Subject: CNC turret punch press for sheet-metal job shops

We sell machines to job shops that make panels, brackets and cabinets. They want a CNC turret punch press in the middle of the price range. We expect to sell 60 a year.

The shops buy sheet of 1250 x 1250 mm and 2500 x 1250 mm. The long ones may be gripped a second time. The heaviest sheet weighs 100 kg. In mild steel (shear strength 320 N/mm²) they need 30 mm holes through 6 mm and 88.9 mm holes through 2 mm. Much of the sheet is pre-coated and must not be scratched.

They already own thick turret tools. The guides are 26, 47.8, 70 and 110 mm in diameter. Their dies are 25.4, 47.6, 88.9 and 125.4 mm, all 30.2 mm high. A complete punch tool is 209 mm long. At least 20 tools should stay in the machine, and slots must be cut at any angle without a tool change by hand.

In 2 mm sheet we need 280 hits a minute at 25 mm steps, and any tool ready within 3 seconds. Hole positions must hold within 0.15 mm. Slugs must leave while the machine runs.

Sheet is loaded by hand from trolleys, so it should run between 900 and 1000 mm above the floor. The bay is 7.5 m by 4 m, for the machine and its controls with doors shut; sheet may overhang the aisle. The floor takes 16 tonnes. There is 400 V three-phase, fused at 40 A, and air at 6 bar.

Nobody may be able to reach the tools while they move, and opening a guard must stop the machine.

## Design

## What the holes ask of the ram

Shearing force is π·d·t·τ. A 30 mm hole in 6 mm sheet takes π·30·6·320 = 181 kN; an 88.9 mm hole in 2 mm takes 179 kN. The stripper springs add to that. The B spring is compressed 16 mm at 269 N/mm, or 4.3 kN. The D disc stack, preloaded to 6.4 kN at 4 mm, reaches at most 16 kN at 10 mm. The worst hit is therefore about 195 kN.

The ram has a 105 mm bore and a 75 mm rod. With 285 bar above and 70 bar below, it gives 28.5·8,659 − 7·4,241 = 217 kN.

A hit uses 36 mm of the 40 mm stroke: 7 to reach the tool, 26 to bring the punch to die level and 3 into the die. The rest serves reground punches and stopping.

## Main choices

| Question | Chosen | Alternative | Why it loses |
|---|---|---|---|
| Frame | Closed, throat 3,770 long | C-frame, open at the loading end | Its arm turns at the ram, as worked out below |
| Ram drive | Oil at two pressures | Servo screw sized for full force at full speed | 217 kN · 0.3 m/s = 65 kW; 40 A at 400 V gives 28 kVA |
| Beam guidance | Arms put the guide blocks 575 mm apart | Both blocks of a rail under the 260 mm tube | Two 112 mm blocks fit only 148 mm apart, so play turns the beam four times as much |
| Turret order | A small station between all larger ones | Large stations side by side | Stations are 125 mm apart; two 130 mm D holders overlap |
| Table | Bristles | Ball rollers | The sheet runs 4 mm above the dies and must sink at each hit; balls don't give |

## Keeping punch over die

The ram stands 1,510 mm ahead of the rear column, so that a full sheet can pass it. The two 60 mm side plates are at least 592 mm high above the throat, so I = 2·60·592³/12 = 2.07·10⁹ mm⁴. As a C-frame, the arm would turn by F·b²/2EI = 0.57 mrad at the ram. Die level lies about 750 mm below the arm's middle, which makes 0.43 mm sideways. The dies have only 0.15 mm of clearance a side. Closed at both ends, and treated as merely resting there, the same plates turn by 0.11 mrad, or 0.08 mm.

Both turrets run on like stub shafts, set in pilots bored in one pass after welding. Tapered pins lock them at the rim. Under the ram, the lower turret clears a hardened anvil by 0.15 mm and settles on it at a hit, so its bearings take only the force that closes this gap. The anvil's flange has two flats, 230 mm apart. They leave 160 − 115 − 40 = 5 mm to the lower rotator pulley's hub, which a full round of 240 mm would touch.

## Twenty-four stations, two that turn

Each turret is 1,140 mm across. There are twelve A, six B, two C and two D stations, and two B stations that rotate. One motor drives two belts, above and below. Sprung wedge dogs couple them to equal 64-tooth gears, so punch and die turn together. Turning every tool would need that gearing 24 times.

## Moving the sheet

The beam carries the X carriage and three clamps. Both axes have 40 mm lead ball screws and travel 1,320 mm between buffers. The jaws float about 3.5 mm down with the sheet. Two hold-downs pin a long sheet while the clamps shift.

At 280 hits a minute a cycle lasts 214 ms. For a small hole in 2 mm sheet, a shortened stroke of about 12 mm each way takes 80 ms at 300 mm/s. The step then has 134 ms and needs 4·0.025/0.134² = 5.6 m/s². The Y drive's rated 3,960 N gives that to 700 kg; beam and axes are estimated at 480 kg. The turning screw and rotor come on top, for which the drive has a peak of 10,000 N.

## Oil for speed, oil for force

An accumulator at 70 bar moves the ram quickly. A second valve adds 285 bar only when the punch needs it. The small pump then drives the ram alone: 14 cm³ · 1,450/60 over 86.6 cm² is 39 mm/s. At 70 bar the ram gives only 7·4,418 = 31 kN, enough for holes of about 12 mm in 2 mm sheet. Larger holes and thick sheet are therefore punched more slowly.

## Pieces at 60 machines a year

This volume suits cut plate and welding. Only the turrets justify patterns.

| Pieces | Material | Process and what it asks |
|---|---|---|
| Side plates 60, deck and crown plate 50 | S355 | Flame-cut, welded, relieved, then bored together |
| Beam tube 260 x 180 x 10; arms and pads | S355; S235 | Sawn or laser-cut, welded; raised pads are faced afterwards |
| Turrets | Ductile iron | Cast, turned, bored as a pair |
| Tool holders, sleeves, index bushes | 16MnCr5 | Turned, case-hardened, ground |
| Cylinder; ram | C45; 42CrMo4 | Bored and honed; hardened and chromed |
| Anvil | C45 | Turned, two flats milled, face induction-hardened and ground |
| Clamp bodies and jaws | 42CrMo4 | Milled; jaw tips hardened |
| Covers and cabinet | DC01 | Laser-cut and bent, mostly 2 mm |
| Tables; trims | S235; stainless 304 | Sawn and laser-cut; welded or screwed |

Screws, rails, bearings, chains, belts, motors, valves, air cylinders, brushes and switchgear are bought. Their catalogue faces set the pads and hole patterns.

## What must go in first

1. Weld, machine, paint and level the frame.
2. Fit the anvil, rotator spindles, lower turret and Y drive.
3. Lay the centre tables, then slide in the upper turret from the side, align it with the lower one and dowel its pin bracket.
4. Fit drive shafts, chains, belts and ram.
5. Pass the beam through the throat and add the X drive.
6. Slide in power pack and conveyor, then fit the cabinet and cables.
7. Close with side tables, guards and covers.

## Check against the brief

| Target | Verdict |
|---|---|
| 1250 sheet; 2500 with a second grip | Met for travel: about 1,300 mm between limit switches, on both axes. Missed for support: at the end of travel a 2500 mm sheet hangs about 1.2 m over the side table's edge, and thin sheet needs a stand there |
| 100 kg sheet | To be tested for the carriage, which is laid out for 130 kg. Missed for support: a sheet this heavy is a long one, and at the end of travel its centre of gravity comes within 40 mm of the table's edge. A bristle stand on either side must keep long sheets from tipping off, and roll away from the table leaf for tool changes. Its length and footing have to be worked out together with the fence |
| Both hole sizes | Met for force: 195 kN needed, 217 kN available. To be tested for stripping: in 6 mm sheet the B spring pulls back with 4.3 kN, only about 2% of the punching force, where handbooks reckon with 5 to 20%. B tools for thick sheet need a stronger stripper spring, still to be sized within the 217 − 181 = 36 kN that the ram has left |
| Existing tools | Met for the bore, the die seat and the threads for the fittings at all 24 stations. Missed for the fittings: without its lifter spring a tool would drop onto the sheet, and only four stations have spring, stop ring and die screw. The same for the other 11 A + 6 B + 2 C + 1 D = 20 must come in a box, because a ring can only go on with its tool. The parts list lacks these sets, and has no ring or lifter spring of size C at all |
| 20 tools, slots at any angle | Met for places: 24 stations, two of them turning. Twenty still need their springs and stop rings |
| Tool ready in 3 s | To be tested: half a turn at 160°/s is 1.1 s; starting, stopping and locking bring the estimate to just over 2 s |
| 280 hits a minute | To be tested for holes up to about 12 mm, where valve delay and settling use up the margin. Larger ones will probably miss it: 2 mm at 39 mm/s adds over 40 ms. Do the shops need this rate above 12 mm? It would take a second accumulator, at 285 bar, with charging and dump valves of its own, and a pressure valve that is shut at rest, as the present one would drain it |
| Holes within 0.15 mm | Not shown: 1,300 mm of ball screw grows by 0.15 mm in 10 K, which is the whole allowance. Warmth, lead error and the play of clamps and turrets must be added up, then tested on a warm machine |
| No scratches | To be tested with coated sheet, above all under the grooved clamp jaws and the steel hold-downs. If these mark it, they need smooth or plastic faces |
| Slugs out while running | To be tested with the largest: 88.9 mm slugs fall through a 104 mm anvil bore to the conveyor, and leave it flat through a gap of about 98 mm at its head. A head cover 60 mm longer would leave them 38 mm, to be passed edgewise. The conveyor's sides hold the cover by 55 mm; sides 20 mm longer would leave the motor no room to tension its chain |
| Running height 900 to 1000 mm | Met: 954 mm on the bristles |
| Bay 7.5 x 4 m | Met for the machine alone: about 6.5 x 3.35 m. Open with its fence: a long sheet sweeps 2·(1.29 + 1.2) = 5 m across, so a fence round it cannot stand within 4 m. May it stand in the aisle, with the pedestal outside it? |
| 16 t | Met: specified at 13.15 t; the pieces add up to an estimated 13.8 t, to be weighed |
| 40 A, 6 bar | Met for air: the cylinders are laid out for 6 bar. Not shown for current: 37 A, with 14 A for the axes and the pump motor at its rated 21 A, leaves only 3 A, and the axes peak higher. The load over a full cycle has to be worked out and measured. With both pumps loaded it draws about a quarter more, 21·91/72 = 27 A, but only while the ram presses and the axes stand still. With 2 A for cooler, conveyor and controls that makes 29 A. A second accumulator would load the motor while the axes move, and this sum would have to be done again |
| Opening a guard stops the machine | Met at the guard doors and table leaves for cutting the power: their switches drop the drives and dump the accumulator. Open for the stop itself: the X and Y axes and the rotator have no brakes and coast once their torque is gone. The drives must brake them before it is cut, and the time this takes must be worked out for the leaves, which have no lock. The guard doors' locks wait only for turret, rotator and ram, and must wait for X and Y too. The air valves and the grease pump behind the right front panel have a cover with six screws, fixed like the other panels, because a hinged door there would open without stopping anything. It may come off only with the main switch locked off |
| Tools out of reach | Missed: a 51 mm slot stays open between bristles and guard door, and the front is open to about 300 mm above the bristles, with the turret close behind. The travelling beam has no fence either. The machine must come with a fence and, where sheet is loaded, a light curtain that stops axes, turrets and ram but leaves clamps and gauge pin their air, or no sheet could be gripped. The pedestal, with its start button, must move outside them; their distance has to be worked out from the stopping time and the sheet's overhang |
| Middle price | Not costed: pieces and hours must be priced at 60 a year, with fence, light curtain, stands and tool fittings |

Weak spots I accept or still have to clear:

- With both pumps loaded, the motor sees about 91 N·m against 72 rated, so its heating over a long run at full force has to be worked out. If it gets too hot, the controller must space the hits.
- Hits are barred where a clamp grips.
- Die holders come out only after the rear centre plate is unscrewed.
- The pump set has to be hoisted out through the roof.

## Tools within reach, sheet that can tip

The model that follows has no fence, no light curtain and no sheet stands, and its pedestal stands inside the fence's line. Its parts list lacks the springs, stop rings and die screws for twenty stations. Its release waits for all of these.

design.py (build123d, millimetres) builds the pieces and their assembly, and ends with product, the parts list, where each made piece names the folder of its shop programs. Its other words: bodies: what moves as one, the first standing still; joins: how the copies of a body hold; joints: a tree, each at 0 in the pose drawn; stops: copies that meet at the end of a range; loops: pins that close a linkage; couples: gears, screws, belts and cables; followers: pushed along until they touch; springs: their two ends; order: each copy with the way it comes from, and how far; show: about six seconds of the product at work; beside: lies by the product; bends: pressed aside as the other moves; yearly: how many are made in a year; spec: the ratings, loads, sizes and flows of such a product; drives: what moves each axis; tools: tool points with their payload; harnesses: wires and cables with their ends, holds and runs, cut to length; fills: oil, gas, sand, potting or vacuum in a vessel, not drawn; tolerances: datums, sizes and fits that matter, by piece. Part 1 of 12:

FILE: design.py
"""CNC hydraulic turret punch press: 23 tons, 24 stations, closed frame, brush tables.

x runs across the frame from its middle, y along it from the near edge of the side plates, z up from the floor.
Plates and covers that are cut to the frame share its datum; repeated and round pieces have their own.
"""

from functools import cache
from itertools import pairwise
from math import asin, atan2, cos, degrees, hypot, pi, radians, sin, sqrt, tan
from typing import NamedTuple

from build123d import *


# ---------------------------------------------------------------- Placing

RIGHT, LEFT, BACK, FRONT, UP, DOWN = (1, 0, 0), (-1, 0, 0), (0, 1, 0), (0, -1, 0), (0, 0, 1), (0, 0, -1)
SIDES = (1, -1)
HERE = Location()
CUT = Mode.SUBTRACT


def facing(at, way):
    """A place whose z points along way; its x stays level."""
    across = Vector(RIGHT) if abs(way[2]) == 1 else Vector(UP).cross(Vector(way))
    return Plane(at, x_dir=across, z_dir=way).location


def pointing(place, way=UP):
    """Where an axis of a place points."""
    return tuple(round(v, 6) + 0 for v in (place * Pos(way)).position - place.position)


def each(outer, inner):
    return [a * b for a in outer for b in inner]


def raised(places, *heights):
    return each(places, [Pos(0, 0, z) for z in heights])


def span(size, middle=0):
    return (middle - size / 2, middle + size / 2)


def middle(ends):
    return sum(ends) / 2


def grown(ends, by):
    return (ends[0] - by, ends[1] + by)


def corners(u, v, radius=0):
    return [(u[0], v[0], radius), (u[1], v[0], radius), (u[1], v[1], radius), (u[0], v[1], radius)]


def symmetric(half):
    """An outline from its right half."""
    return [*half, *((-p[0], *p[1:]) for p in reversed(half))]


def ring_of(count, diameter, z=0, start=0):
    return [Rot(0, 0, start + 360 * k / count) * Pos(diameter / 2, 0, z) for k in range(count)]


def grid(xs, ys, z=0):
    return [Pos(x, y, z) for x in xs for y in ys]


def both_sides(x, ys, zs):
    """Places that look outward, right side first."""
    return [facing((s * x, y, z), (s, 0, 0)) for s in SIDES for y in ys for z in zs]


def turned_over(z):
    """The right-hand copy, and the same turned over about the height z for the left."""
    return [HERE, Pos(0, 0, 2 * z) * Rot(0, 180, 0)]


def turned_round(y):
    """The right-hand copy, and the same turned round about the middle at y for the left."""
    return [HERE, Pos(0, 2 * y, 0) * Rot(0, 0, 180)]


def above_and_below(y, z):
    """The upper copy, and the same turned over about the middle of y and z."""
    return [HERE, Pos(0, sum(y), sum(z)) * Rot(180, 0, 0)]


def pairs_at(ys):
    """Right and left copies of a piece that is drawn on the right, about y = 0."""
    return [Pos(0, y, 0) * Rot(0, 0, turn) for turn in (0, 180) for y in ys]


def hinge_at(at, leaf, out):
    """A butt hinge whose fixed leaf runs along leaf, on a face that looks along out."""
    return Plane(at, x_dir=leaf, z_dir=Vector(leaf).cross(Vector(out))).location


def in_line(first, second, way):
    """Places for two wheels on axes along way, with y from the first toward the second."""
    return [Plane(at, x_dir=(Vector(second) - Vector(first)).cross(Vector(way)), z_dir=way).location for at in (first, second)]


class Screws(NamedTuple):
    """A pattern of like screws: each seat lies under a head, with the shank toward its -z."""

    standard: str
    d: int
    length: int
    seats: list

    def on(self, places):
        return self._replace(seats=each(places, self.seats))

    def within(self, place):
        return self.on([place.inverse()])


CAP, BUTTON, SUNK, GRUB, HEX = "ISO4762", "ISO7380", "ISO10642", "ISO4026", "ISO4017"
CLEARANCE = {4: 4.5, 5: 5.5, 6: 6.6, 8: 9, 10: 11, 12: 13.5, 16: 17.5, 24: 26}
COUNTERBORE = {5: 10, 6: 11, 8: 14, 10: 17.5, 12: 20, 16: 26}
COARSE = {4: 0.7, 5: 0.8, 6: 1, 8: 1.25, 10: 1.5, 12: 1.75, 16: 2, 24: 3}
CENTRE_HOLE, SINKER_R = 4, 2
ROOT_R, NECK_R, FINE_ROOT_R = 1, 0.75, 0.6  # the inside corners of hardened pieces
KEYS = {18: (6, 6, 3.5), 20: (6, 6, 3.5), 22: (6, 6, 3.5), 30: (8, 7, 4), 35: (10, 8, 5), 38: (10, 8, 5), 40: (12, 8, 5), 50: (14, 9, 5.5)}  # DIN 6885: width, height, depth in the shaft

# ---------------------------------------------------------------- Sizes: frame

WORK_Z = 950  # top of the dies
TURRET_Y, STATION_R = 3120, 480
RAM_Y = TURRET_Y - STATION_R
SKIN, SKIN_R = 2, 4  # covers and panels, and the inner radius of their bends

FRAME_HALF, FRAME_LENGTH, FRAME_BOTTOM, FRAME_TOP = 400, 4550, 110, 1992
FRAME_PLATE = 60
FRAME_INNER = FRAME_HALF - FRAME_PLATE
BETWEEN_PLATES = span(2 * FRAME_INNER)
BROW_Y, BROW_Z, CHIN_Y, CHIN_Z = 300, 1815, 265, 330  # the two cut corners of the near end
THROAT_Y, THROAT_R, LINTEL_Z = (380, 4150), 60, 1255
SILL_Z, BAY_Y, BAY_Z = 760, 2750, 1400  # the throat is raised behind the guards
LIFT_HOLE_D, LIFT_HOLE_Y, LIFT_HOLE_Z = 100, (855, 3780), 1765
HAND_HOLE_D, HAND_HOLES = 180, ((TURRET_Y, 370), (4370, 630))  # to the lower stub shaft's screws; to filter, filler and pump valves
HAND_HOLE_PLUGS = both_sides(FRAME_HALF, *zip(HAND_HOLES[1]))  # they keep arms from the lower turret chain
DECK_Y, DECK_Z = (575, 4200), (505, 555)
CROWN_Y, CROWN_Z = (150, 4280), (1305, 1355)
FRONT_WEB_Y, FRONT_WEB_Z = (120, CROWN_Y[0]), (400, 1880)
BULKHEAD_Y = (545, DECK_Y[0])
LOWER_RIB_Y, UPPER_RIB_Y, RIB_WINDOW_Z = (1500, 2480, 2920, 3330), (1500, 2460, 2920, 3500, 4520), (1620, 1900)
TUNNEL_HALF, TUNNEL_Z = 215, 300  # the conveyor's way through the ribs
FLOOR_BEARER_Y, FLOOR_BEARER_TOP = (420, 2700, 3480, 4440), 130
FOOT_X, FOOT_TOP, FRONT_FOOT_Y, REAR_FOOT_Y = 600, 160, (290, 750), (2800, 4030)
MOUNT_X, MOUNT_Y = 520, (520, 3450)
MOUNTS = grid(span(2 * MOUNT_X), MOUNT_Y)
MOUNT_BOLTS = Screws(HEX, 24, 80, [Pos(0, 0, FOOT_TOP)])
POST_X, FRONT_POST_Y, REAR_POST_Y = 368, (520, 1550), (3700, 3880)  # under the centre tables
LUG_X, LUG_Z, LUG_LENGTH, LUG_Y = (FRAME_HALF, 450), (850, 928), 138, (-78, 289)

# ---------------------------------------------------------------- Sizes: hoods and base covers

HOOD_CHAMFER, HOOD_FRONT, ROOF_Z, HOOD_GAP = 43, 72, 2074, 2
HOOD_HALF = FRAME_HALF - HOOD_CHAMFER
ROOF_SEAM_Y = (416, 1200, 2420, FRAME_LENGTH)
HOOD_SCREW_X, HOOD_SCREW_Z = span(694), (1000, 1785)
HOOD_SCREWS = Screws(BUTTON, 6, 12, [facing((x, -HOOD_FRONT, z), FRONT) for x in HOOD_SCREW_X for z in HOOD_SCREW_Z])
ROOF_SCREWS = Screws(BUTTON, 6, 12, [seat for a, b in pairwise(ROOF_SEAM_Y) for seat in grid(HOOD_SCREW_X, (a + 120, b - 120), ROOF_Z)])
COVER_SPACER, SHORT_SPACER, SPACER_STUD = ROOF_Z - FRAME_TOP - SKIN, 50, 10
RAM_HOOD_Y, RAM_HOOD_Z, RAM_HOOD_FOOT, RAM_HOOD_HALF = 2090, 2215, 340, 296

BASE_X, BASE_FRONT, BASE_TOP, BASE_BOTTOM, BASE_CHAMFER = 665, -80, 930, 88, 35
END_COVER_BOTTOM, NOTCH_X, NOTCH_Z, NOTCH_R = 306, span(470), (0, 396), 25
AIR_OPENING_X, AIR_OPENING_Z, AIR_OPENING_R = (-225, 84), (596, 838), 30
END_COVER_SCREWS = Screws(BUTTON, 8, 20, [facing((x, BASE_FRONT, 868), FRONT) for x in span(850)])
END_STOP_BUTTON = facing((-370, BASE_FRONT, 782), FRONT)
PANEL_SEAM_Y, PANEL_LIP = (-1, 1160, 2217, 2751), 20
LOW_PANEL_TOP = 740
PANEL_SCREW_Z, PANEL_SCREW_INSET = (178, 675), 30
STUD_THREAD, STUD_HOLE = 20, 26
PANEL_STUD_AT = [(35, PANEL_SCREW_Z[1]), (673, PANEL_SCREW_Z[1]), (353, PANEL_SCREW_Z[0])]
PANEL_BRACKET_Y = [y for seam in PANEL_SEAM_Y[1:] for y in span(2 * PANEL_SCREW_INSET, seam)][:-1]
PANEL_SCREW_AT = PANEL_STUD_AT + [(y, z) for y in PANEL_BRACKET_Y for z in PANEL_SCREW_Z]
PANEL_SCREWS = Screws(BUTTON, 8, 20, [facing((s * BASE_X, y, z), (s, 0, 0)) for s in SIDES for y, z in PANEL_SCREW_AT])
RAIL_SLOT_X, RAIL_SLOT_Y, RAIL_COVER_END = (490, 640), 153, 440
RAIL_COVER_HOLE, FRONT_PANEL_HOLES = Pos(525, 92, BASE_TOP), ((11, 248, 884), (7, 19, 916))  # diameter, y and z
RAIL_COVER_SCREWS = Screws(BUTTON, 6, 12, grid((middle(LUG_X), -middle(LUG_X)), [y + 109 for y in LUG_Y], BASE_TOP))
HINGE_R, HINGE_REACH, HINGE_LENGTH = 6, 19, 60
SERVICE_COVER_Y, SERVICE_COVER_Z, SERVICE_COVER_LAP = (486, 1056), (287, 640), 24  # a fixed guard: it has no switch
SERVICE_COVER_SCREWS = Screws(BUTTON, 6, 12, [facing((BASE_X + SKIN, y, z), RIGHT) for y in (*grown(SERVICE_COVER_Y, -SERVICE_COVER_LAP / 2), middle(SERVICE_COVER_Y))
                                              for z in grown(SERVICE_COVER_Z, -SERVICE_COVER_LAP / 2)])
SOCKETS = [facing((BASE_X, y, 145), RIGHT) for y in (766, 837)]  # pedestal and pedal
PLUG_LENGTH, CONTACT_DEPTH = 125, 48

# ---------------------------------------------------------------- Sizes: Y axis and beam

Y_RANGE, X_RANGE = (-50, 1270), (-660, 660)
Y_RAIL_X, Y_RAIL_Z, Y_RAIL_START, Y_RAIL_LENGTH, Y_RAIL_PITCH = 555, 890, 140, 2200, 80  # profile rail 35
Y_RAILS = [Pos(s * Y_RAIL_X, Y_RAIL_START, Y_RAIL_Z) for s in SIDES]
Y_RAIL_SCREWS = Screws(CAP, 8, 30, grid([0], range(20, Y_RAIL_LENGTH, Y_RAIL_PITCH), 17))
RAIL_BEARER_Y, RAIL_BEARER_WIDTH, RAIL_BEARER_HEIGHT = (130, 2380), 90, 50
Y_RAIL, X_RAIL, RAIL_SHOULDER = (34, 29), (28, 26), 4  # width and height; each rail lies against a milled shoulder
RAIL_GUSSET_Y = range(220, 2341, 530)
Y_BLOCK_HEIGHT, Y_BLOCK_HOLES, ARM_BLOCK_Y, BEAM_BLOCK_Y = 55, span(50), 385, 960  # square block 35
Y_BLOCK_TOP, BLOCK_THREAD = Y_RAIL_Z + Y_BLOCK_HEIGHT, 13
ARM_SEATS, BEAM_SEATS = ([Pos(s * Y_RAIL_X, y, Y_BLOCK_TOP) for s in SIDES] for y in (ARM_BLOCK_Y, BEAM_BLOCK_Y))
Y_BLOCKS = each(each(ARM_SEATS, [Rot(0, 0, 180)]) + BEAM_SEATS, [Pos(0, 0, -Y_BLOCK_HEIGHT)])  # their grease ports face each other
ARM_BOSS_HEIGHT = 60
ARM_BLOCK_SCREWS = Screws(CAP, 8, 70, grid(Y_BLOCK_HOLES, Y_BLOCK_HOLES, ARM_BOSS_HEIGHT))
BEAM_BLOCK_SCREWS = Screws(CAP, 8, 30, grid(Y_BLOCK_HOLES, Y_BLOCK_HOLES, 20))

BEAM_HALF, BEAM_Y, BEAM_Z, BEAM_WALL, BEAM_R = 1160, (810, 1070), (955, 1135), 10, 20  # hollow section 260 x 180 x 10
ARM_NOSE_Y, ARM_NOSE_X, ARM_ROOT_X, ARM_OUTER_X = 315, 490, 342, 660
ARM_NOSE_Z, ARM_ROOT_Z, ARM_WALL = 1045, 1109, 6
ARM_RISE = (ARM_ROOT_Z - ARM_NOSE_Z) / (BEAM_Y[0] - ARM_NOSE_Y)
ARM_PLUG_D, ARM_PLUG_AT = 24, [*((x, y) for x in Y_BLOCK_HOLES for y in Y_BLOCK_HOLES), (48, 0)]  # four lie over the block's screws
ARM_PLUGS = [Pos(s * (Y_RAIL_X + x), ARM_BLOCK_Y + y, ARM_NOSE_Z + (ARM_BLOCK_Y + y - ARM_NOSE_Y) * ARM_RISE) * Rot(degrees(atan2(ARM_RISE, 1)), 0, 0) for s in SIDES for x, y in ARM_PLUG_AT]
ARM_SOLE_Z, ARM_SOLE_SLOPE, ARM_SOLE = 986, 2, 10
ARM_SOLE_AT = Pos(0, ARM_NOSE_Y, ARM_SOLE_Z) * Rot(-ARM_SOLE_SLOPE, 0, 0) * Pos(0, 0, -ARM_SOLE / 2)
END_PLATE = 10
END_PLATE_SCREWS = Screws(SUNK, 8, 25, both_sides(BEAM_HALF + END_PLATE, span(190, middle(BEAM_Y)), span(120, middle(BEAM_Z))))
RIBBED_COVER = [(898, BEAM_Z[1]), (898, 1208), (985, 1239), (1110, 1239), (1110, 1172)]
RIBBED_COVER_PORTS = [(907, 1165), (1101, 1230)]
RIBBED_COVER_SCREWS = Screws(SUNK, 8, 25, [facing((s * (BEAM_HALF + END_PLATE), y, z), (s, 0, 0)) for s in SIDES for y, z in RIBBED_COVER_PORTS])

# Both axes take the same ball screw, 40 x 40; its origin is the shoulder at the fixed support.
SCREW_LEAD, SCREW_LENGTH, SCREW_JOURNAL, SCREW_END, SUPPORT_HEIGHT = 40, 1548, 65, 105, 48
Y_SCREW_START, Y_SCREW_Z = 741, SILL_Z + SUPPORT_HEIGHT
Y_SCREW = facing((0, Y_SCREW_START, Y_SCREW_Z), BACK)
SUPPORT_PAD = 6
X_SCREW_START, X_SCREW_Y, X_SCREW_Z = -1112, 1000, BEAM_Z[1] + SUPPORT_PAD + SUPPORT_HEIGHT
X_SCREW = facing((X_SCREW_START, X_SCREW_Y, X_SCREW_Z), RIGHT)
FIXED_SUPPORT_LENGTH, FREE_SUPPORT_LENGTH, SUPPORT_HOLES, SUPPORT_ROWS = 42, 30, span(85), 22  # BK 25 and BF 25
FIXED_SUPPORT_SCREWS = Screws(CAP, 10, 70, [facing((x, 11, z), BACK) for x in SUPPORT_HOLES for z in span(SUPPORT_ROWS, -FIXED_SUPPORT_LENGTH / 2)])
FREE_SUPPORT_SCREWS = Screws(CAP, 10, 70, [facing((x, 11, FREE_SUPPORT_LENGTH / 2), BACK) for x in SUPPORT_HOLES])
FREE_END = Pos(0, 0, SCREW_LENGTH)
SUPPORT_MIDDLES = (-FIXED_SUPPORT_LENGTH / 2, SCREW_LENGTH + (FREE_SUPPORT_LENGTH + SUPPORT_ROWS) / 2)  # of the seats, along the screw
NUT_HOUSING_LENGTH, Y_NUT_Y, X_NUT_X = 85, 865, -378
Y_NUT, X_NUT = facing((0, Y_NUT_Y, Y_SCREW_Z), BACK), facing((X_NUT_X, X_SCREW_Y, X_SCREW_Z), RIGHT)
BALL_NUT_SCREWS = Screws(CAP, 8, 30, [Rot(0, 0, side + a) * facing((39, 0, -14), DOWN) for side in (0, 180) for a in (-30, 30)])  # the four-hole flange of a nut with a long lead
Y_BRACKET_SCREWS = Screws(CAP, 16, 45, grid([0], (925, 985), BEAM_Z[0] + BEAM_WALL))
PEDESTAL_LENGTH, Y_BUFFER_LENGTH, Y_BUFFER_Z = 60, 65, 735
Y_BUFFERS = [facing((0, Y_SCREW_START + at + s * PEDESTAL_LENGTH / 2, Y_BUFFER_Z), (0, s, 0)) for s, at in zip(SIDES, SUPPORT_MIDDLES)]
LIMIT_Z, LIMIT_GAP, LIMIT_LEAD, Y_BRACKET_DROP = (-18, 53), 2, 10, 93  # sensor M12, which trips before the buffer is met
Y_BRACKET_TOP, Y_BRACKET_NECK, NUT_HOUSING_HALF = BEAM_Z[0] - Y_SCREW_Z, 44, 50
Y_BRACKET = [(-Y_BRACKET_DROP, 0), (Y_BRACKET_TOP, 0), (Y_BRACKET_TOP, 145), (Y_BRACKET_TOP - 50, 145), (Y_BRACKET_TOP - 50, NUT_HOUSING_LENGTH, 20), (-Y_BRACKET_DROP, NUT_HOUSING_LENGTH)]
Y_LIMIT_REACH, SWITCH_BRACKET = Y_BUFFER_LENGTH + LIMIT_LEAD, 8
Y_LIMITS = [Pos(38, stop.position.Y + s * Y_LIMIT_REACH, Y_SCREW_Z - Y_BRACKET_DROP - LIMIT_GAP - LIMIT_Z[1]) * Rot(0, 0, 90 - 90 * s) for s, stop in zip(SIDES, Y_BUFFERS)]
Y_MOTOR, Y_MOTOR_BODY = facing((0, BULKHEAD_Y[0], Y_SCREW_Z), BACK), ((176, 190), (110, 45))
Y_MOTOR_SCREWS = Screws(CAP, 12, 45, each(ring_of(4, 200, -18, 45), [Rot(180, 0, 0)]))  # servo flange 180

# ---------------------------------------------------------------- Sizes: X axis and clamps

X_PAD, X_RAIL_Z, X_RAIL_LENGTH, X_RAIL_PITCH = 10, span(90, middle(BEAM_Z)), 1880, 80  # profile rail 30
X_RAIL_Y = BEAM_Y[1] + X_PAD
X_RAILS = [facing((-X_RAIL_LENGTH / 2, X_RAIL_Y, z), BACK) * Rot(0, 0, 90) for z in X_RAIL_Z]
X_RAIL_SCREWS = Screws(CAP, 8, 25, grid([0], range(20, X_RAIL_LENGTH, X_RAIL_PITCH), 16))
X_BLOCK_HEIGHT, X_BLOCK_HOLES, X_BLOCK_X = 45, span(40), span(450)  # square block 30
X_BLOCKS = each(X_RAILS, [Pos(0, X_RAIL_LENGTH / 2 + x, 0) * Rot(0, 0, turn) for x, turn in zip(X_BLOCK_X, (180, 0))])
X_BLOCK_SCREWS = Screws(CAP, 8, 25, grid(X_BLOCK_HOLES, X_BLOCK_HOLES, X_BLOCK_HEIGHT + 13))
CARRIAGE_HALF, CARRIAGE_Z = 480, (958, 1140)
CARRIAGE_Y = (X_RAIL_Y + X_BLOCK_HEIGHT, X_RAIL_Y + X_BLOCK_HEIGHT + 22)
X_BRACKET_SCREWS = Screws(HEX, 10, 40, grid([X_NUT_X + NUT_HOUSING_LENGTH / 2 + x for x in (-28, 0, 28)], [middle(CARRIAGE_Y)], CARRIAGE_Z[1] + 20))
X_BRACKET_SOLE, X_BRACKET_REACH = CARRIAGE_Z[1] - X_SCREW_Z, CARRIAGE_Y[1] - X_SCREW_Y
X_BRACKET = [(-50, X_BRACKET_SOLE), (X_BRACKET_REACH, X_BRACKET_SOLE), (X_BRACKET_REACH, X_BRACKET_SOLE + 20), (50, X_BRACKET_SOLE + 20, 15), *symmetric([(50, 22), (34, 38)])]
DOVETAIL_Z, DOVETAIL_DEPTH, DOVETAIL_NECK, DOVETAIL_ANGLE = 1015, 20, 36, 60
DOVETAIL_SCREWS = Screws(CAP, 8, 25, [facing((x, CARRIAGE_Y[1] + 10, DOVETAIL_Z), BACK) for x in range(-450, 451, 225)])
X_BUFFERS = [facing((s * BEAM_HALF, middle(CARRIAGE_Y), 1090), (-s, 0, 0)) for s in SIDES]
X_BUFFER_LENGTH = BEAM_HALF - CARRIAGE_HALF - X_RANGE[1]
X_LIMITS = [facing((s * (BEAM_HALF - X_BUFFER_LENGTH - LIMIT_LEAD), BEAM_Y[1], middle(BEAM_Z)), BACK) for s in SIDES]  # they look at the carriage's back
X_MOTOR_Y, X_MOTOR_Z = 620, 1060
X_MOTOR, X_MOTOR_BODY = facing((-BEAM_HALF, X_MOTOR_Y, X_MOTOR_Z), LEFT), ((128, 200), (90, 40))
X_MOTOR_SCREWS = Screws(CAP, 8, 30, each(ring_of(4, 145, -12, 45), [Rot(180, 0, 0)]))  # servo flange 130
TAKE_UP, NUT_PLATE = 3.5, 8  # the X motor and the conveyor's motor shift so far each way in slots
X_PULLEY_TEETH, PULLEY_WIDTH, BELT_WIDTH, BELT_BACK = 30, 35, 30, 2.5  # 8M belts
X_PULLEY_X = X_SCREW_START - SCREW_JOURNAL
X_PULLEYS = in_line((X_PULLEY_X, X_MOTOR_Y, X_MOTOR_Z), (X_PULLEY_X, X_SCREW_Y, X_SCREW_Z), LEFT)
BELT_COVER = [(500, 956), (1075, 956), (1075, 1245), (930, 1245), (545, 1187), (500, 1158)]
BELT_COVER_SPACER = 100
BELT_COVER_X = -(BEAM_HALF + END_PLATE + BELT_COVER_SPACER + SKIN)
BELT_COVER_SCREWS = Screws(BUTTON, 6, 12, [facing((BELT_COVER_X, y, z), LEFT) for y, z in ((525, 985), (530, 1145), (1050, 1045))])

CLAMP_X, CLAMP_WIDTH, JAW_WIDTH = (-380, 0, 380), 80, 30
SHEET_SIZE, SHEET_THICKNESS = (1270, 1295), 1.5
SHEET_EDGE_Y = RAM_Y - Y_RANGE[1]
SLOT_HITS, ROUND_HITS = ((0, 0, 0), (420, 450, 0), (-420, 450, 90)), ((-200, 950), (200, 950))
CLAMPS = [Pos(x, SHEET_EDGE_Y, WORK_Z) for x in CLAMP_X]  # origin: the sheet's stop, at die height
LIP_Z, LIP_TIP, LIP_BEVEL, JAW_DEPTH, JAW_TONGUE, JAW_PIN_HOLE = (0.4, 4), 3.5, 30, 17, 11.8, 7.98  # level with the brushes; when it hangs lower, its bevels ride up over the dies
JAW_PIVOT, JAW_TAIL, CLAMP_TOP = (-50, 10), (-172, 40), 110
JAW_SLOT, JAW_STOP, JAW_TOP = corners(span(JAW_WIDTH + 0.2), (JAW_TAIL[0] - 20, -36), 8.5), 22, 19
# Both jaws float on two dowels in the line of the cylinder's pull. They follow the sheet down to the die at a hit, and hang under its edge when open.
# The jaw pin's ends meet holes in the body, 3.5 below and 2.5 above at the lip.
LOWER_JAW_WIDTH, FLOAT_PLAY, FLOAT_ROOM, FLOAT_HOLE, FLOAT_STOP, CLAMP_NOSE = 60, 0.1, 56, 12, (JAW_PIVOT[0], JAW_PIVOT[1] - 0.3), -36
FLOAT_SLOT = corners(span(LOWER_JAW_WIDTH + FLOAT_PLAY), (JAW_TAIL[0] - 20, CLAMP_NOSE + 12), 8.5)
FLOAT_DOWELS = both_sides(CLAMP_WIDTH / 2 - 24, *zip(JAW_TAIL))
LOWER_JAW_PROFILE = [(JAW_DEPTH, LIP_TIP), (11, LIP_Z[0]), (-66, LIP_Z[0], 30), (-95, 6, 50), *((JAW_TAIL[0] - 11, z, 8) for z in span(24, JAW_TAIL[1])), (-155, JAW_TAIL[1] + 12, 10),
                     (-124, 34, 20), (-92, 24, 50), (-60, JAW_TOP, 50), (JAW_DEPTH, JAW_TOP)]
CLAMP_NECK, CLAMP_CHEEK, JAW_BITE, JAW_GROOVES, JAW_GROOVE = CARRIAGE_Y[1] - SHEET_EDGE_Y, JAW_TAIL[0] + 33, LIP_Z[1] + SHEET_THICKNESS, (7, 10, 13), 0.6
CLAMP_PROFILE = [(CLAMP_NECK + 2, 7), (-90, 7, 20), (-60, 1.5), (CLAMP_NOSE, 1.5), (CLAMP_NOSE, JAW_STOP), (-95, JAW_STOP, 20), (CLAMP_CHEEK, 34, 10), (CLAMP_CHEEK, CLAMP_TOP), (CLAMP_NECK + 2, CLAMP_TOP)]
JAW_PROFILE = [(JAW_DEPTH, JAW_BITE + 1.5), (JAW_DEPTH - 2, JAW_BITE), (5, JAW_BITE), (0, JAW_BITE + 1, 10), (-55, 3.5), (-90, 7), *((JAW_TAIL[0] - 13, z, 3) for z in span(22, JAW_TAIL[1])), (JAW_TAIL[0] + 22, JAW_TAIL[1] + 11),
               (-124, 32, 20), (-92, 24, 50), (-60, JAW_TOP, 50), (-20, 18.5), (JAW_DEPTH, 12)]
JAW_EYE = corners((JAW_TAIL[0] - 22, JAW_TAIL[0] + 9.5), span(12.1, JAW_TAIL[1]), 6)  # open to the tail
CLAMP_REST = 4  # stroke that the cylinder has left when the jaw bites
CLAMP_CYLINDER = facing((0, JAW_TAIL[0], CLAMP_TOP), DOWN)
CLAMP_LOCK_SCREWS = Screws(CAP, 8, 70, [facing((x, CARRIAGE_Y[1] + DOVETAIL_DEPTH + 70 - SHEET_EDGE_Y, DOVETAIL_Z - WORK_Z), BACK) for x in span(56)])
AIR_STROKE, AIR_LENGTH, AIR_SHOULDER = 25, 70, 8  # ISO 21287 cylinder, bore 50
AIR_CYLINDER_HOLES = Screws(CAP, 6, 70, each(grid(span(46.5), span(46.5), -61), [Rot(180, 0, 0)]))
AIR_CYLINDER_SCREWS = AIR_CYLINDER_HOLES._replace(seats=AIR_CYLINDER_HOLES.seats[::3])  # two through screws, corner to corner, hold its 1.2 kN

# ---------------------------------------------------------------- Sizes: turrets and tools

TURRET = Pos(0, TURRET_Y, WORK_Z)
TURRET_D, UPPER_DISC_Z, LOWER_DISC_Z = 1140, (30, 120), (-160, -70)
LAYOUT = "IABADABACABA" * 2  # I: index station of size B
STATION_ANGLE, INDEX_RANGE = 360 / len(LAYOUT), (-180, 180)
STATIONS = [Rot(0, 0, k * STATION_ANGLE) * Pos(0, -STATION_R, 0) for k in range(len(LAYOUT))]
LOADED = (0, 1, 2, 4)  # the stations that carry a tool
TOOLED = sorted({LAYOUT[k] for k in LOADED} - {"I"})
SLOT_STATION, ROUND_STATION = 0, 2


class Tool(NamedTuple):
    guide: float
    body: float
    point: float
    die: float
    stem: float
    pitch: float
    slug: float

    @property
    def collar(self):
        """The thread, of pitch 1, by which the collar screws into the guide."""
        return self.body + 4


class Coil(NamedTuple):
    bore: float
    wire: float
    turns: int
    free: float
    grams: int

    @property
    def outer(self):
        return self.bore + 2 * self.wire


class Stack(NamedTuple):
    """Disc springs in series."""

    outer: float
    bore: float
    thickness: float
    height: float
    discs: int
    grams: int


class DieSpring(NamedTuple):
    """A coil of flat wire, ISO 10243, for a hole of outer and a rod of bore."""

    outer: float
    bore: float
    wire: tuple
    turns: int
    free: float
    rate: int
    grams: int


TOOLS = {  # thick turret tooling
    "A": Tool(26, 16, 10, 25.4, 12, 1.25, 16),
    "B": Tool(47.8, 32, 25, 47.6, 20, 1.5, 36),
    "C": Tool(70, 52, 45, 88.9, 30, 1.5, 56),
    "D": Tool(110, 92, 88.9, 125.4, 40, 1.5, 96),
}
# The strippers are preloaded to 0.7, 1.6 and 6.4 kN. In 3 mm sheet the die springs give 20% of their length, in 6.35 mm 25%; the discs give 0.5 and 0.65 of their dish.
STRIPPERS = {"A": DieSpring(25, 12.5, (5.5, 4.2), 8, 64, 123, 90), "B": DieSpring(40, 20, (8.4, 6.2), 5, 64, 269, 220), "D": Stack(80, 41, 4, 6.2, 10, 1160)}
# A tool weighs 8, 22, 54 or 121 N; its lifter spring holds it against the stop ring with 53, 100, 160 or 285 N.
LIFTERS = {"A": Coil(29, 2.5, 5, 77, 26), "B": Coil(49, 4, 4, 79, 95), "C": Coil(71, 5, 3, 89, 170), "D": Coil(111, 6.5, 2, 107, 340)}
SPANNERS = {"A": (24, 24), "B": (41, 36), "D": (105, 75)}  # across the flats of collar and punch head
SLOT_PUNCH, SLOT_CORNER, DIE_HEIGHT, DIE_PROUD, DIE_CLEARANCE = (30, 5), 0.5, 30.2, 10, 0.3
GUIDE_Z, GUIDE_FLANGE, LIFTER_SEAT_Z, KEY_PIN_Z = (25, 153), 6, 91, 80
PUNCH_TIP_Z, PUNCH_BODY_Z, STRIPPER_SPRING_Z, TOOL_TOP = 26, (50, 143), (158, 216), 234
LIFTER_Z = (LIFTER_SEAT_Z, GUIDE_Z[1] - GUIDE_FLANGE)
# A ring laps over the guide's flange all round. It hangs in two buffers on shoulder screws, which take the blow of the returning tool.
STOP_SHOULDER, STOP_THREAD, STOP_ANGLE, STOP_RING, STOP_BUFFER_D, STOP_BUFFER_NECK = 30, 13, -45, 5, 18, 14
HOLDER_WALL, HOLDER_RIM, HOLDER_FLAT, HOLDER_FLANGE_Z = 10, 15, 7, (116, 140)  # the flange's two flats lie in a pocket of the turret, and set the keyway's angle
HOLDER_SHRINK = {"A": (0.04, 0.02), "B": (0.04, 0.03), "C": (0.07, 0.05), "D": (0.07, 0.05)}  # a holder goes in frozen: its interference, and what its bore then closes by
DIE_BASE, DIE_BOLT_ROOM, DIE_LEAD_IN = 25, 32, 1.5  # a socket reaches the holders' bolts between the turrets
TOOL_PLAY, STRIPPER_PLAY, STRIPPER_PLATE, DIE_LAND, KEY_PIN_HOLE = 0.04, 0.5, 5, 8, 4.98
GUIDE_KEY, PUNCH_KEY, DIE_TENON = (5.02, 4), (KEY_PIN_Z + 24, 4), (16, 4)  # width and depth; end and depth; over the slug hole, and height
KEY_PIN_LENGTH, DIE_PIN_Z, DIE_KEYWAY_Z = 14, -20, (-DIE_HEIGHT - 3, -DIE_PROUD)  # the keyway runs on under the die, for the hook that lifts it
DIE_HOLDERS = {"AB": "B", "C": "C", "D": "D"}  # and the station at the middle of each: a B die shares its holder with the A dies beside it
TENON_PLAY, TENON_R, SEGMENT_TENON = 0.02, 10, 200  # a die holder's tenon fits a pocket that is milled in the stations' set-up

# Both turrets hang on like stub shafts. Their frames stand on the disc's hub face, with z toward the frame plate.
HUBS = [TURRET * Pos(0, 0, UPPER_DISC_Z[1]), TURRET * Pos(0, 0, LOWER_DISC_Z[0]) * Rot(0, 180, 0)]
DISC = UPPER_DISC_Z[1] - UPPER_DISC_Z[0]
HUB_D, HUB_HEIGHT = 220, 130
PLATE_FACE = CROWN_Z[0] - WORK_Z - UPPER_DISC_Z[1]
PLATE_BACK = CROWN_Z[1] - WORK_Z - UPPER_DISC_Z[1]
TAPER_BEARING, TAPER_BEARING_Z = (100, 150, 32), (98, -60)  # 32020
TURRET_SEAL, GREASE_WAY, GREASE_WAY_Z, STUB_PILOT = (115, 150, 12), 7, 70, 5  # the grease way opens between the two bearings
STUB_SCREWS = Screws(CAP, 16, 70, ring_of(4, 200, PLATE_BACK, 45))
CHAIN_PITCH, CHAIN_ROLLER, CHAIN_WIDTH, WHEEL_TEETH, PINION_TEETH, CHAIN_Z = 25.4, 15.88, 17.02, 57, 19, 135  # 16B
WHEEL_SCREWS = Screws(CAP, 12, 45, ring_of(4, 186, CHAIN_Z + 8))
COUNTERSHAFT_Y, JACK_SHAFT_Y = 4124, 3992  # the centres of a chain of 118 links, and of a belt of 2800
COUNTERSHAFT, JACK_SHAFT = Pos(0, COUNTERSHAFT_Y - TURRET_Y, 0), Pos(0, JACK_SHAFT_Y - TURRET_Y, 0)
COUNTERSHAFT_SOCKET, JACK_SHAFT_SOCKET = (40, 80), (22, 42)  # they take the gearboxes' shafts: bore and depth
DRIVE_PLATE_Y, DRIVE_PLATE_TOP = (3870, DECK_Y[1]), CROWN_Z[1] + 25
DRIVE_PLATE_SCREWS = Screws(CAP, 12, 45, grid(span(260), (3900, 4170), DRIVE_PLATE_TOP))
TURRET_MOTOR = facing((0, COUNTERSHAFT_Y, DRIVE_PLATE_TOP), DOWN) * Rot(0, 0, 180)
ROTATOR_MOTOR = facing((0, JACK_SHAFT_Y, DRIVE_PLATE_TOP), DOWN) * Rot(0, 0, 180)
TURRET_MOTOR_SCREWS = Screws(HEX, 10, 40, each(ring_of(4, 165, -15, 45), [Rot(180, 0, 0)]))  # planetary square 142
ROTATOR_MOTOR_SCREWS = Screws(CAP, 6, 25, each(ring_of(4, 100, -10, 45), [Rot(180, 0, 0)]))  # planetary square 90
TURRET_MOTOR_BODY, ROTATOR_MOTOR_BODY, MOTOR_SOCKET = ((140, 170), (128, 250), (90, 40)), ((86, 115), (80, 120), (64, 30)), 18  # gearbox, motor and encoder: side and length
SPROCKET_HUB_Z = (CHAIN_Z + 8, 170)
SPROCKET_KEY, PULLEY_KEY = (149, 36), (194, 45)  # middle and length
SPROCKET_BORE, PULLEY_BORE, WHEEL_PLAY = 50, 35, 0.02  # the wheels slide over the bearing seats and along their shafts
SPROCKET_GRUBS = Screws(GRUB, 6, 10, [facing((0, 38.5, 158), BACK)])

INDEX_PIN_ANGLE, INDEX_BUSH, INDEX_BUSH_PRESS = 1.5 * STATION_ANGLE, (32, 25), 0.06
PIN_STROKE = AIR_STROKE - 2  # the taper seats before the cylinder's stroke ends
RIM = [Rot(0, 0, -INDEX_PIN_ANGLE - k * STATION_ANGLE) * facing((0, TURRET_D / 2, -DISC / 2), FRONT) for k in range(len(LAYOUT))]  # z points inward
PIN_BRACKET_Y, PIN_BRACKET_WIDTH, PIN_FLANGE_WIDTH = (TURRET_D / 2 + 8, TURRET_D / 2 + 120), 90, 144
PIN_BRACKET, PIN_FLANGE_Y = Rot(0, 0, -INDEX_PIN_ANGLE), (PIN_BRACKET_Y[0], PIN_BRACKET_Y[0] + 80)
PIN_BRACKET_SCREWS = Screws(CAP, 12, 45, [facing((x, y, PLATE_FACE - 25), DOWN) for x in span(116) for y in span(46, middle(PIN_FLANGE_Y))])
DOWEL, DOWEL_HOLE = (8, 24), 7.98
PIN_BRACKET_DOWELS = grid(span(116), [middle(PIN_FLANGE_Y)], PLATE_FACE - DOWEL[1] / 2)  # reamed with an alignment bar through both turrets
PIN_CYLINDER = PIN_BRACKET * facing((0, PIN_BRACKET_Y[1], -DISC / 2), FRONT)

GEAR_MODULE, GEAR_TEETH, GEAR_WIDTH, BUSH_FLANGE, NUT_RECESS, END_FLOAT = 2.5, 64, 18, 2, 16, 0.15
SLEEVE_JOURNAL, PINION_JOURNAL, BUSH_WALL, SMALL_NUT = 75, 35, 3, 10.5
NUT_SEAT = NUT_RECESS - END_FLOAT  # the locknuts are tightened on the journals' shoulders, so far above the disc's underside
THRUST_RING, THRUST_RING_Z, THRUST_PRESS = (82, 130), (-6, BUSH_FLANGE), 0.06  # each sleeve stands on one; below, it takes the punching force into the turret
PINION = Pos(0, GEAR_MODULE * GEAR_TEETH, 0)  # from its station
DETENT, DETENT_SEAT = Pos(55, 0, 0), (3.5, 8, 6)  # from the pinion's axis; drill, countersink and depth of the seat that holds the station at its zero
DETENT_PIN, DETENT_STROKE = 7, 3
GEAR_COVER_HALF, GEAR_COVER_TOP, GEAR_COVER_FOOT = 88, LOWER_DISC_Z[1] + 28, 26
GEAR_COVER_SCREWS = Screws(BUTTON, 6, 12, grid(span(100), [PINION.position.Y + GEAR_COVER_HALF + 16], LOWER_DISC_Z[1] + SKIN))
SPINDLE = Pos(0, GEAR_MODULE * GEAR_TEETH - STATION_R, 0)  # from the turret's axis
TANG_Z, TANG_WIDTH, DOG_Z, DOG_STROKE, DOG_SQUARE, DOG_PLAY = (100, 112), 12, (102, 120), 14, 32, 0.03
TANG_TAPER, DOG_SEAT = tan(radians(6)), 0.8  # the spring wedges the dog onto the tang, without play; it is drawn so far short of that seat
DOG_SLOT = symmetric([(TANG_WIDTH / 2 - (z - TANG_Z[0] - DOG_SEAT) * TANG_TAPER, z, r) for z, r in ((DOG_Z[0] - 1, 0), (TANG_Z[1] + 2, FINE_ROOT_R))])
DOG_SOCKET, DOG_SOCKET_DEPTH = corners(*[span(DOG_SQUARE + DOG_PLAY)] * 2, 5.5), 27
SPINDLE_HEAD_Z, SPINDLE_END, ROTATOR_PULLEY_TEETH = (DOG_Z[1] + DOG_STROKE, 165), PLATE_BACK + 22, 52
PULLEY_SCREWS = Screws(CAP, 10, 30, [facing((10, -27, 218), RIGHT)])  # the upper jack pulley has no key: it is clamped when both belts are tight and punch and die stand in line
CHAIN_TENSIONER_Y, CHAIN_RIDER_D, IDLER_Y, IDLER_TEETH = 740, 80, 700, 24
TENSIONER_ARM, TENSIONER_FOOT = 100, 25  # rider and idler swing into their strands, and the screw clamps the arm
TENSIONER_SCREWS = Screws(CAP, 16, 45, [facing((0, TENSIONER_ARM, PLATE_FACE - TENSIONER_FOOT), DOWN)])
CHAIN_GUIDE_Y, CHAIN_GUIDE_SIZE, CHAIN_GUIDE_RIDGE = 555, (336, 40, 30), 240  # it carries the upper chain just outside the punch heads
CHAIN_GUIDE_TOP, CHAIN_UNDERSIDE = PLATE_FACE - BELT_COVER_SPACER, CHAIN_Z - 12.1
CHAIN_GUIDE_HANGERS = Screws(BUTTON, 6, 12, [facing((x, CHAIN_GUIDE_Y, CHAIN_GUIDE_TOP - SKIN), DOWN) for x in span(200)])
CHAIN_GUIDE_SCREWS = Screws(CAP, 6, 40, each(CHAIN_GUIDE_HANGERS.seats, [Pos(0, 0, CHAIN_GUIDE_SIZE[2] - SKIN)]))  # only snug on the plastic, and kept by their thread lock
SEAT_PRESS, HOUSING_PRESS, CUP_PRESS = 0.016, 0.02, 0.04  # bearings sit on shafts m5 and in housings N7
ANVIL, ANVIL_FLANGE, ANVIL_SHIM = Pos(0, RAM_Y, DECK_Z[1]), 22, 2.6  # the shim is ground to the gap that is measured at assembly
ANVIL_GAP = 0.15  # the lower turret turns clear of it, and settles on it under a hit
ANVIL_FLATS = 230  # across flange and shim, clear of the lower rotator pulley's hub
ANVIL_SCREWS = Screws(CAP, 16, 45, ring_of(2, 200, ANVIL_FLANGE))
TURRET_BRUSH_D = 740
TURRET_EYES = Screws(HEX, 24, 36, ring_of(3, 700))  # threads for eye bolts

# ---------------------------------------------------------------- Sizes: ram and hydraulics

RAM_BORE, RAM_ROD, RAM_STROKE, RAM_GAP, DIE_ENTRY = 105, 75, 40, 7, 3
WORK_STROKE = RAM_GAP + PUNCH_TIP_Z + DIE_ENTRY  # the rest of the stroke is kept for reground punches and for stopping
CYLINDER = Pos(0, RAM_Y, CROWN_Z[1])
CYLINDER_SIDE, CYLINDER_HEIGHT, PISTON_Z, MANIFOLD_HEIGHT, MANIFOLD_LENGTH = 220, 160, (95, 145), 100, 560
STRIKER_Z, STRIKER_HEIGHT = WORK_Z + TOOL_TOP + RAM_GAP - CROWN_Z[1], 30
PISTON_SEAL_Z, ROD_SEAL_Z, WIPER_Z, SEAL_WIDTH, SEAL_SQUEEZE = 116, -72, -85, 8, 0.75
RAM_MAGNET, RAM_MAGNET_Z = 40, (PISTON_Z[1] - 16, PISTON_Z[1])
TRANSDUCER_ROD = 240  # it does not measure in its last 63.5
RAM_HOLE_Z = CYLINDER_HEIGHT + MANIFOLD_HEIGHT - TRANSDUCER_ROD - 5
GUIDE_RING, RAM_PLAY = (2.5, 9.7), 0.4  # ISO 10766: the rings carry the ram, and its steel stands clear of the block's
PISTON_RING_Z, ROD_RING_Z, ROD_RING_WIDTH = 101, (25, -58), 25
GLAND_NOSE_D, GLAND_NOSE_Z = 108, -90  # it reaches down through the crown plate, and guides the rod close above the striker
MANIFOLD = CYLINDER * Pos(0, 0, CYLINDER_HEIGHT)
CYLINDER_SCREWS = Screws(CAP, 24, 300, grid(span(160), span(160), CYLINDER_HEIGHT + MANIFOLD_HEIGHT))
MANIFOLD_EYES = Screws(HEX, 12, 20, [Pos(s * 38, s * 88, MANIFOLD_HEIGHT) for s in SIDES])  # threads for the eye bolts that lift the ram unit
STROKE_VALVE, PRESSURE_VALVE, ACCUMULATOR = (Pos(x, 0, MANIFOLD_HEIGHT) * Rot(0, 0, 90) for x in (-150, -235, 195))
STROKE_VALVE_SCREWS = Screws(CAP, 6, 40, grid(span(54), span(46), 30))  # ISO 4401 NG10
PRESSURE_VALVE_SCREWS = Screws(CAP, 5, 50, [Pos(x - 20.25, 15.5 - y, 42) for x, y in ((0, 0), (40.5, -0.75), (40.5, 31.75), (0, 31))])  # ISO 4401 NG6
STROKE_VALVE_PORTS = [Pos(x - 27, 23 - y) for x, y in ((27, 6.3), (16.7, 21.4), (37.3, 21.4), (3.2, 32.5), (50.8, 32.5))]  # P, A, B, T, T1
PRESSURE_VALVE_PORTS = [Pos(x - 20.25, 15.5 - y) for x, y in ((21.5, 25.9), (12.7, 15.5), (30.2, 15.5), (21.5, 5.1))]  # P, A, B, T
# The accumulator's 70 bar act under the piston and, through the check valve, on the stroke valve's P. The pressure valve sends the
# small pump's oil to the tank, or adds it there at up to 285 bar. The stroke valve's A is the top chamber. The dump valve opens without current.
PORT_D, PORT_DEPTH, GALLERY, CARTRIDGE_D, CARTRIDGE_THREAD, CARTRIDGE_PORT = 20.96, 20, 14, 27, 10, 26  # G1/2; cavities ISO 7789-27, and the depth of their first side port
RETURN_PORT_D, RETURN_BORE, TANK_LINK, GAUGE_PORT_D = 33.25, 25, 17.5, 13.16  # G1 and its gallery; the drilling that joins both T ports of the stroke valve to it; G1/4
TWO_PORT_CAVITY, THREE_PORT_CAVITY = ((CARTRIDGE_D, 16), (25, 34), (23, 48)), ((CARTRIDGE_D, 16), (25, 34), (23, 60), (21, 73))
STROKE_P, STROKE_A, _, _, STROKE_T = (place.position for place in each([STROKE_VALVE], STROKE_VALVE_PORTS))
PRESSURE_P, _, _, PRESSURE_T = (place.position for place in each([PRESSURE_VALVE], PRESSURE_VALVE_PORTS))
LOW_GALLERY, HIGH_GALLERY, RETURN_GALLERY, FEED_GALLERY, RAM_GALLERY = (-50, CARTRIDGE_PORT), (-50, 74), (45, 70), (-4, 56), (-32, 50)  # y and z; they run along x
MANIFOLD_PORTS = [Pos(x, y, MANIFOLD_HEIGHT) for x, y in ((-42, RETURN_GALLERY[0]), (45, HIGH_GALLERY[0]), (0, -80))]  # return, 285 bar, 70 bar
RETURN_DAMPER = Pos(62, RETURN_GALLERY[0], MANIFOLD_HEIGHT)  # it takes the surge of each upstroke
ACCUMULATOR_GAUGE = Pos(115, LOW_GALLERY[0], MANIFOLD_HEIGHT)  # read from the roof: it shows that the accumulator has been dumped
CHECK_VALVE, DUMP_VALVE = facing((-195, FEED_GALLERY[0], 0), DOWN), facing((ACCUMULATOR.position.X, RETURN_GALLERY[0], 0), DOWN)


def lengthwise(side, gallery, to, d=GALLERY):
    return facing((side * MANIFOLD_LENGTH / 2, *gallery), (side, 0, 0)), d, MANIFOLD_LENGTH / 2 - side * to


def crosswise(side, x, gallery, to, d=GALLERY):
    return facing((x, side * CYLINDER_SIDE / 2, gallery[1]), (0, side, 0)), d, CYLINDER_SIDE / 2 - side * to

DRILLINGS = [  # mouth, diameter and depth; the pressure switch shuts the first, plugs the others
    crosswise(-1, 0, LOW_GALLERY, LOW_GALLERY[0]), lengthwise(1, LOW_GALLERY, CHECK_VALVE.position.X - GALLERY),
    crosswise(-1, CHECK_VALVE.position.X, LOW_GALLERY, FEED_GALLERY[0]), crosswise(-1, DUMP_VALVE.position.X, LOW_GALLERY, RETURN_GALLERY[0]),
    lengthwise(-1, HIGH_GALLERY, MANIFOLD_PORTS[1].position.X + GALLERY), crosswise(-1, PRESSURE_P.X, HIGH_GALLERY, PRESSURE_P.Y, 7),
    crosswise(1, STROKE_T.X + 7, RETURN_GALLERY, -STROKE_T.Y, TANK_LINK), crosswise(1, PRESSURE_T.X, HIGH_GALLERY, PRESSURE_T.Y, 7),
    lengthwise(-1, FEED_GALLERY, STROKE_P.X), lengthwise(-1, RAM_GALLERY, GALLERY), crosswise(-1, STROKE_A.X, RAM_GALLERY, STROKE_A.Y),
]
RETURN_DRILLING = lengthwise(1, RETURN_GALLERY, PRESSURE_T.X - GALLERY / 2, RETURN_BORE)
HEAD_SPIGOT, RECESS, CYLINDER_SPIGOT, CYLINDER_CORNERS = PISTON_Z[1] - CYLINDER_HEIGHT, 2, -20, 304
HEAD_RING, HEAD_RING_Z, PORT_RING, PORT_RING_SEAT = (99, 3.55), -7, (18, 2.65), 23.5  # O-rings: bore and cord
ROD_SIDE_PORT = facing((0, -CYLINDER_SIDE / 2, PISTON_Z[0] - RAM_STROKE), FRONT)
ROD_SIDE_FEED = Pos(0, 0, CYLINDER_HEIGHT - MANIFOLD_HEIGHT) * MANIFOLD_PORTS[2]
CYLINDER_PASSAGES = [(ROD_SIDE_PORT, PORT_D, PORT_DEPTH), (ROD_SIDE_PORT, GALLERY, (CYLINDER_SIDE - RAM_ROD) / 2 - 8), (ROD_SIDE_FEED, GALLERY, CYLINDER_HEIGHT - ROD_SIDE_PORT.position.Z)]
HOLD_DOWN_Y, HOLD_DOWN_PLATE, HOLD_DOWN_LENGTH, HOLD_DOWN_STROKE, HOLD_DOWN_FOOT_Z = 2560, 12, 161, 40, 985  # ISO 15552, bore 63
HOLD_DOWNS = [facing((s * POST_X, HOLD_DOWN_Y, LINTEL_Z), DOWN) for s in SIDES]
HOLD_DOWN_PLATE_SCREWS = Screws(CAP, 10, 30, grid([0], span(100), HOLD_DOWN_PLATE))
HOLD_DOWN_SCREWS = Screws(SUNK, 8, 25, each(grid(span(56.5), span(56.5)), [Rot(180, 0, 0)]))
TANK_HALF, TANK_Y, TANK_Z, TANK_WALL, TANK_LID = 320, (3400, 4520), (180, 488), 3, 10
LID_TOP = TANK_Z[1] + TANK_LID
TANK_MOUNTS = grid(span(520), FLOOR_BEARER_Y[2:], FLOOR_BEARER_TOP)
TANK_MOUNT_SCREWS = Screws(CAP, 10, 30, [facing((0, 0, FRAME_BOTTOM - FLOOR_BEARER_TOP), DOWN)])
CLEAN_OUT, CLEAN_OUT_D = facing((-TANK_HALF, 4200, 330), LEFT), 250  # to the strainer and the pump's hoses, through the left side plate
YOKE_Z = (-26, -10)
BELL_FLANGE, BELL_LENGTH = 16, 150
PUMP_MOTOR = facing((-120, 4355, LID_TOP + BELL_FLANGE), DOWN)  # with its pump, it is hoisted out through the roof
PUMP_MOTOR_SCREWS = Screws(CAP, 12, 45, each(ring_of(4, 265, -14, 45), [Rot(180, 0, 0)]))  # IEC 132 B5
PUMP = PUMP_MOTOR * facing((0, 0, BELL_LENGTH), DOWN) * Rot(0, 0, 180)
PUMP_SCREWS = Screws(CAP, 10, 30, each(ring_of(2, 106.4, -12), [Rot(180, 0, 0)]))  # SAE A
PUMP_OUTLETS, STRAINER = [PUMP * facing((-42, 0, z), LEFT) for z in (-60, -125)], PUMP * facing((42, 0, -115), RIGHT)  # 70 and 285 bar
PUMP_BLOCK, PUMP_BLOCK_SIZE, CARTRIDGE_Z = Pos(80, 4310, LID_TOP), (80, 200, 140), 100  # its cartridges come out over the deck, and short of the cabinet
PUMP_BLOCK_SCREWS = Screws(CAP, 8, 70, [Pos(s * 29, s * 85, 60) for s in SIDES])
PUMP_BLOCK_INLETS, PUMP_BLOCK_PORTS = [facing((0, y, 0), DOWN) for y in (-48, 40)], grid([0], (-14, 40), PUMP_BLOCK_SIZE[2])  # 70 and 285 bar
OIL_GAUGES = [facing((PUMP_BLOCK_SIZE[0] / 2, port.position.Y, CARTRIDGE_Z), RIGHT) for port in PUMP_BLOCK_PORTS]  # they face the right hand hole
RELIEF_VALVE, CHARGING_VALVE = (facing((0, s * PUMP_BLOCK_SIZE[1] / 2, CARTRIDGE_Z), (0, s, 0)) for s in SIDES)
SPILL_PORTS, SPILL_PORT_D = each((CHARGING_VALVE, RELIEF_VALVE), [facing((0, -CARTRIDGE_Z, -CARTRIDGE_PORT), FRONT)]), 16.66  # G3/8
RETURN_FILTER, BREATHER, LEVEL_SWITCH = Pos(225, 4425, LID_TOP), Pos(200, 4270, LID_TOP), Pos(272, 4330, LID_TOP)
FILTER_BOWL = 110
FILTER_SCREWS = Screws(CAP, 8, 25, ring_of(2, FILTER_BOWL + 32, 10))
COOLER = Pos(0, middle(UPPER_RIB_Y[2:4]), FRAME_TOP)
COOLER_SIZE = (440, UPPER_RIB_Y[3] - UPPER_RIB_Y[2] + 30, 170)
COOLER_SCREWS = Screws(CAP, 8, 25, grid(span(380), span(UPPER_RIB_Y[3] - UPPER_RIB_Y[2]), 4))
COOLER_CORE, COOLER_GAP = 70, 2  # the core's top, and how far above it the duct ends
COOLER_DUCT = (COOLER_SIZE[0] - 14, COOLER_SIZE[1] - 94)  # it leads all of the fan's air out through the hood; fresh air comes up from the throat
AIR_UNIT, LUBRICATOR = facing((-210, FRONT_WEB_Y[0], 730), FRONT), facing((FRAME_HALF, 920, 380), RIGHT)
UNIT_SCREWS = Screws(CAP, 6, 25, grid(span(120), [45], 4))
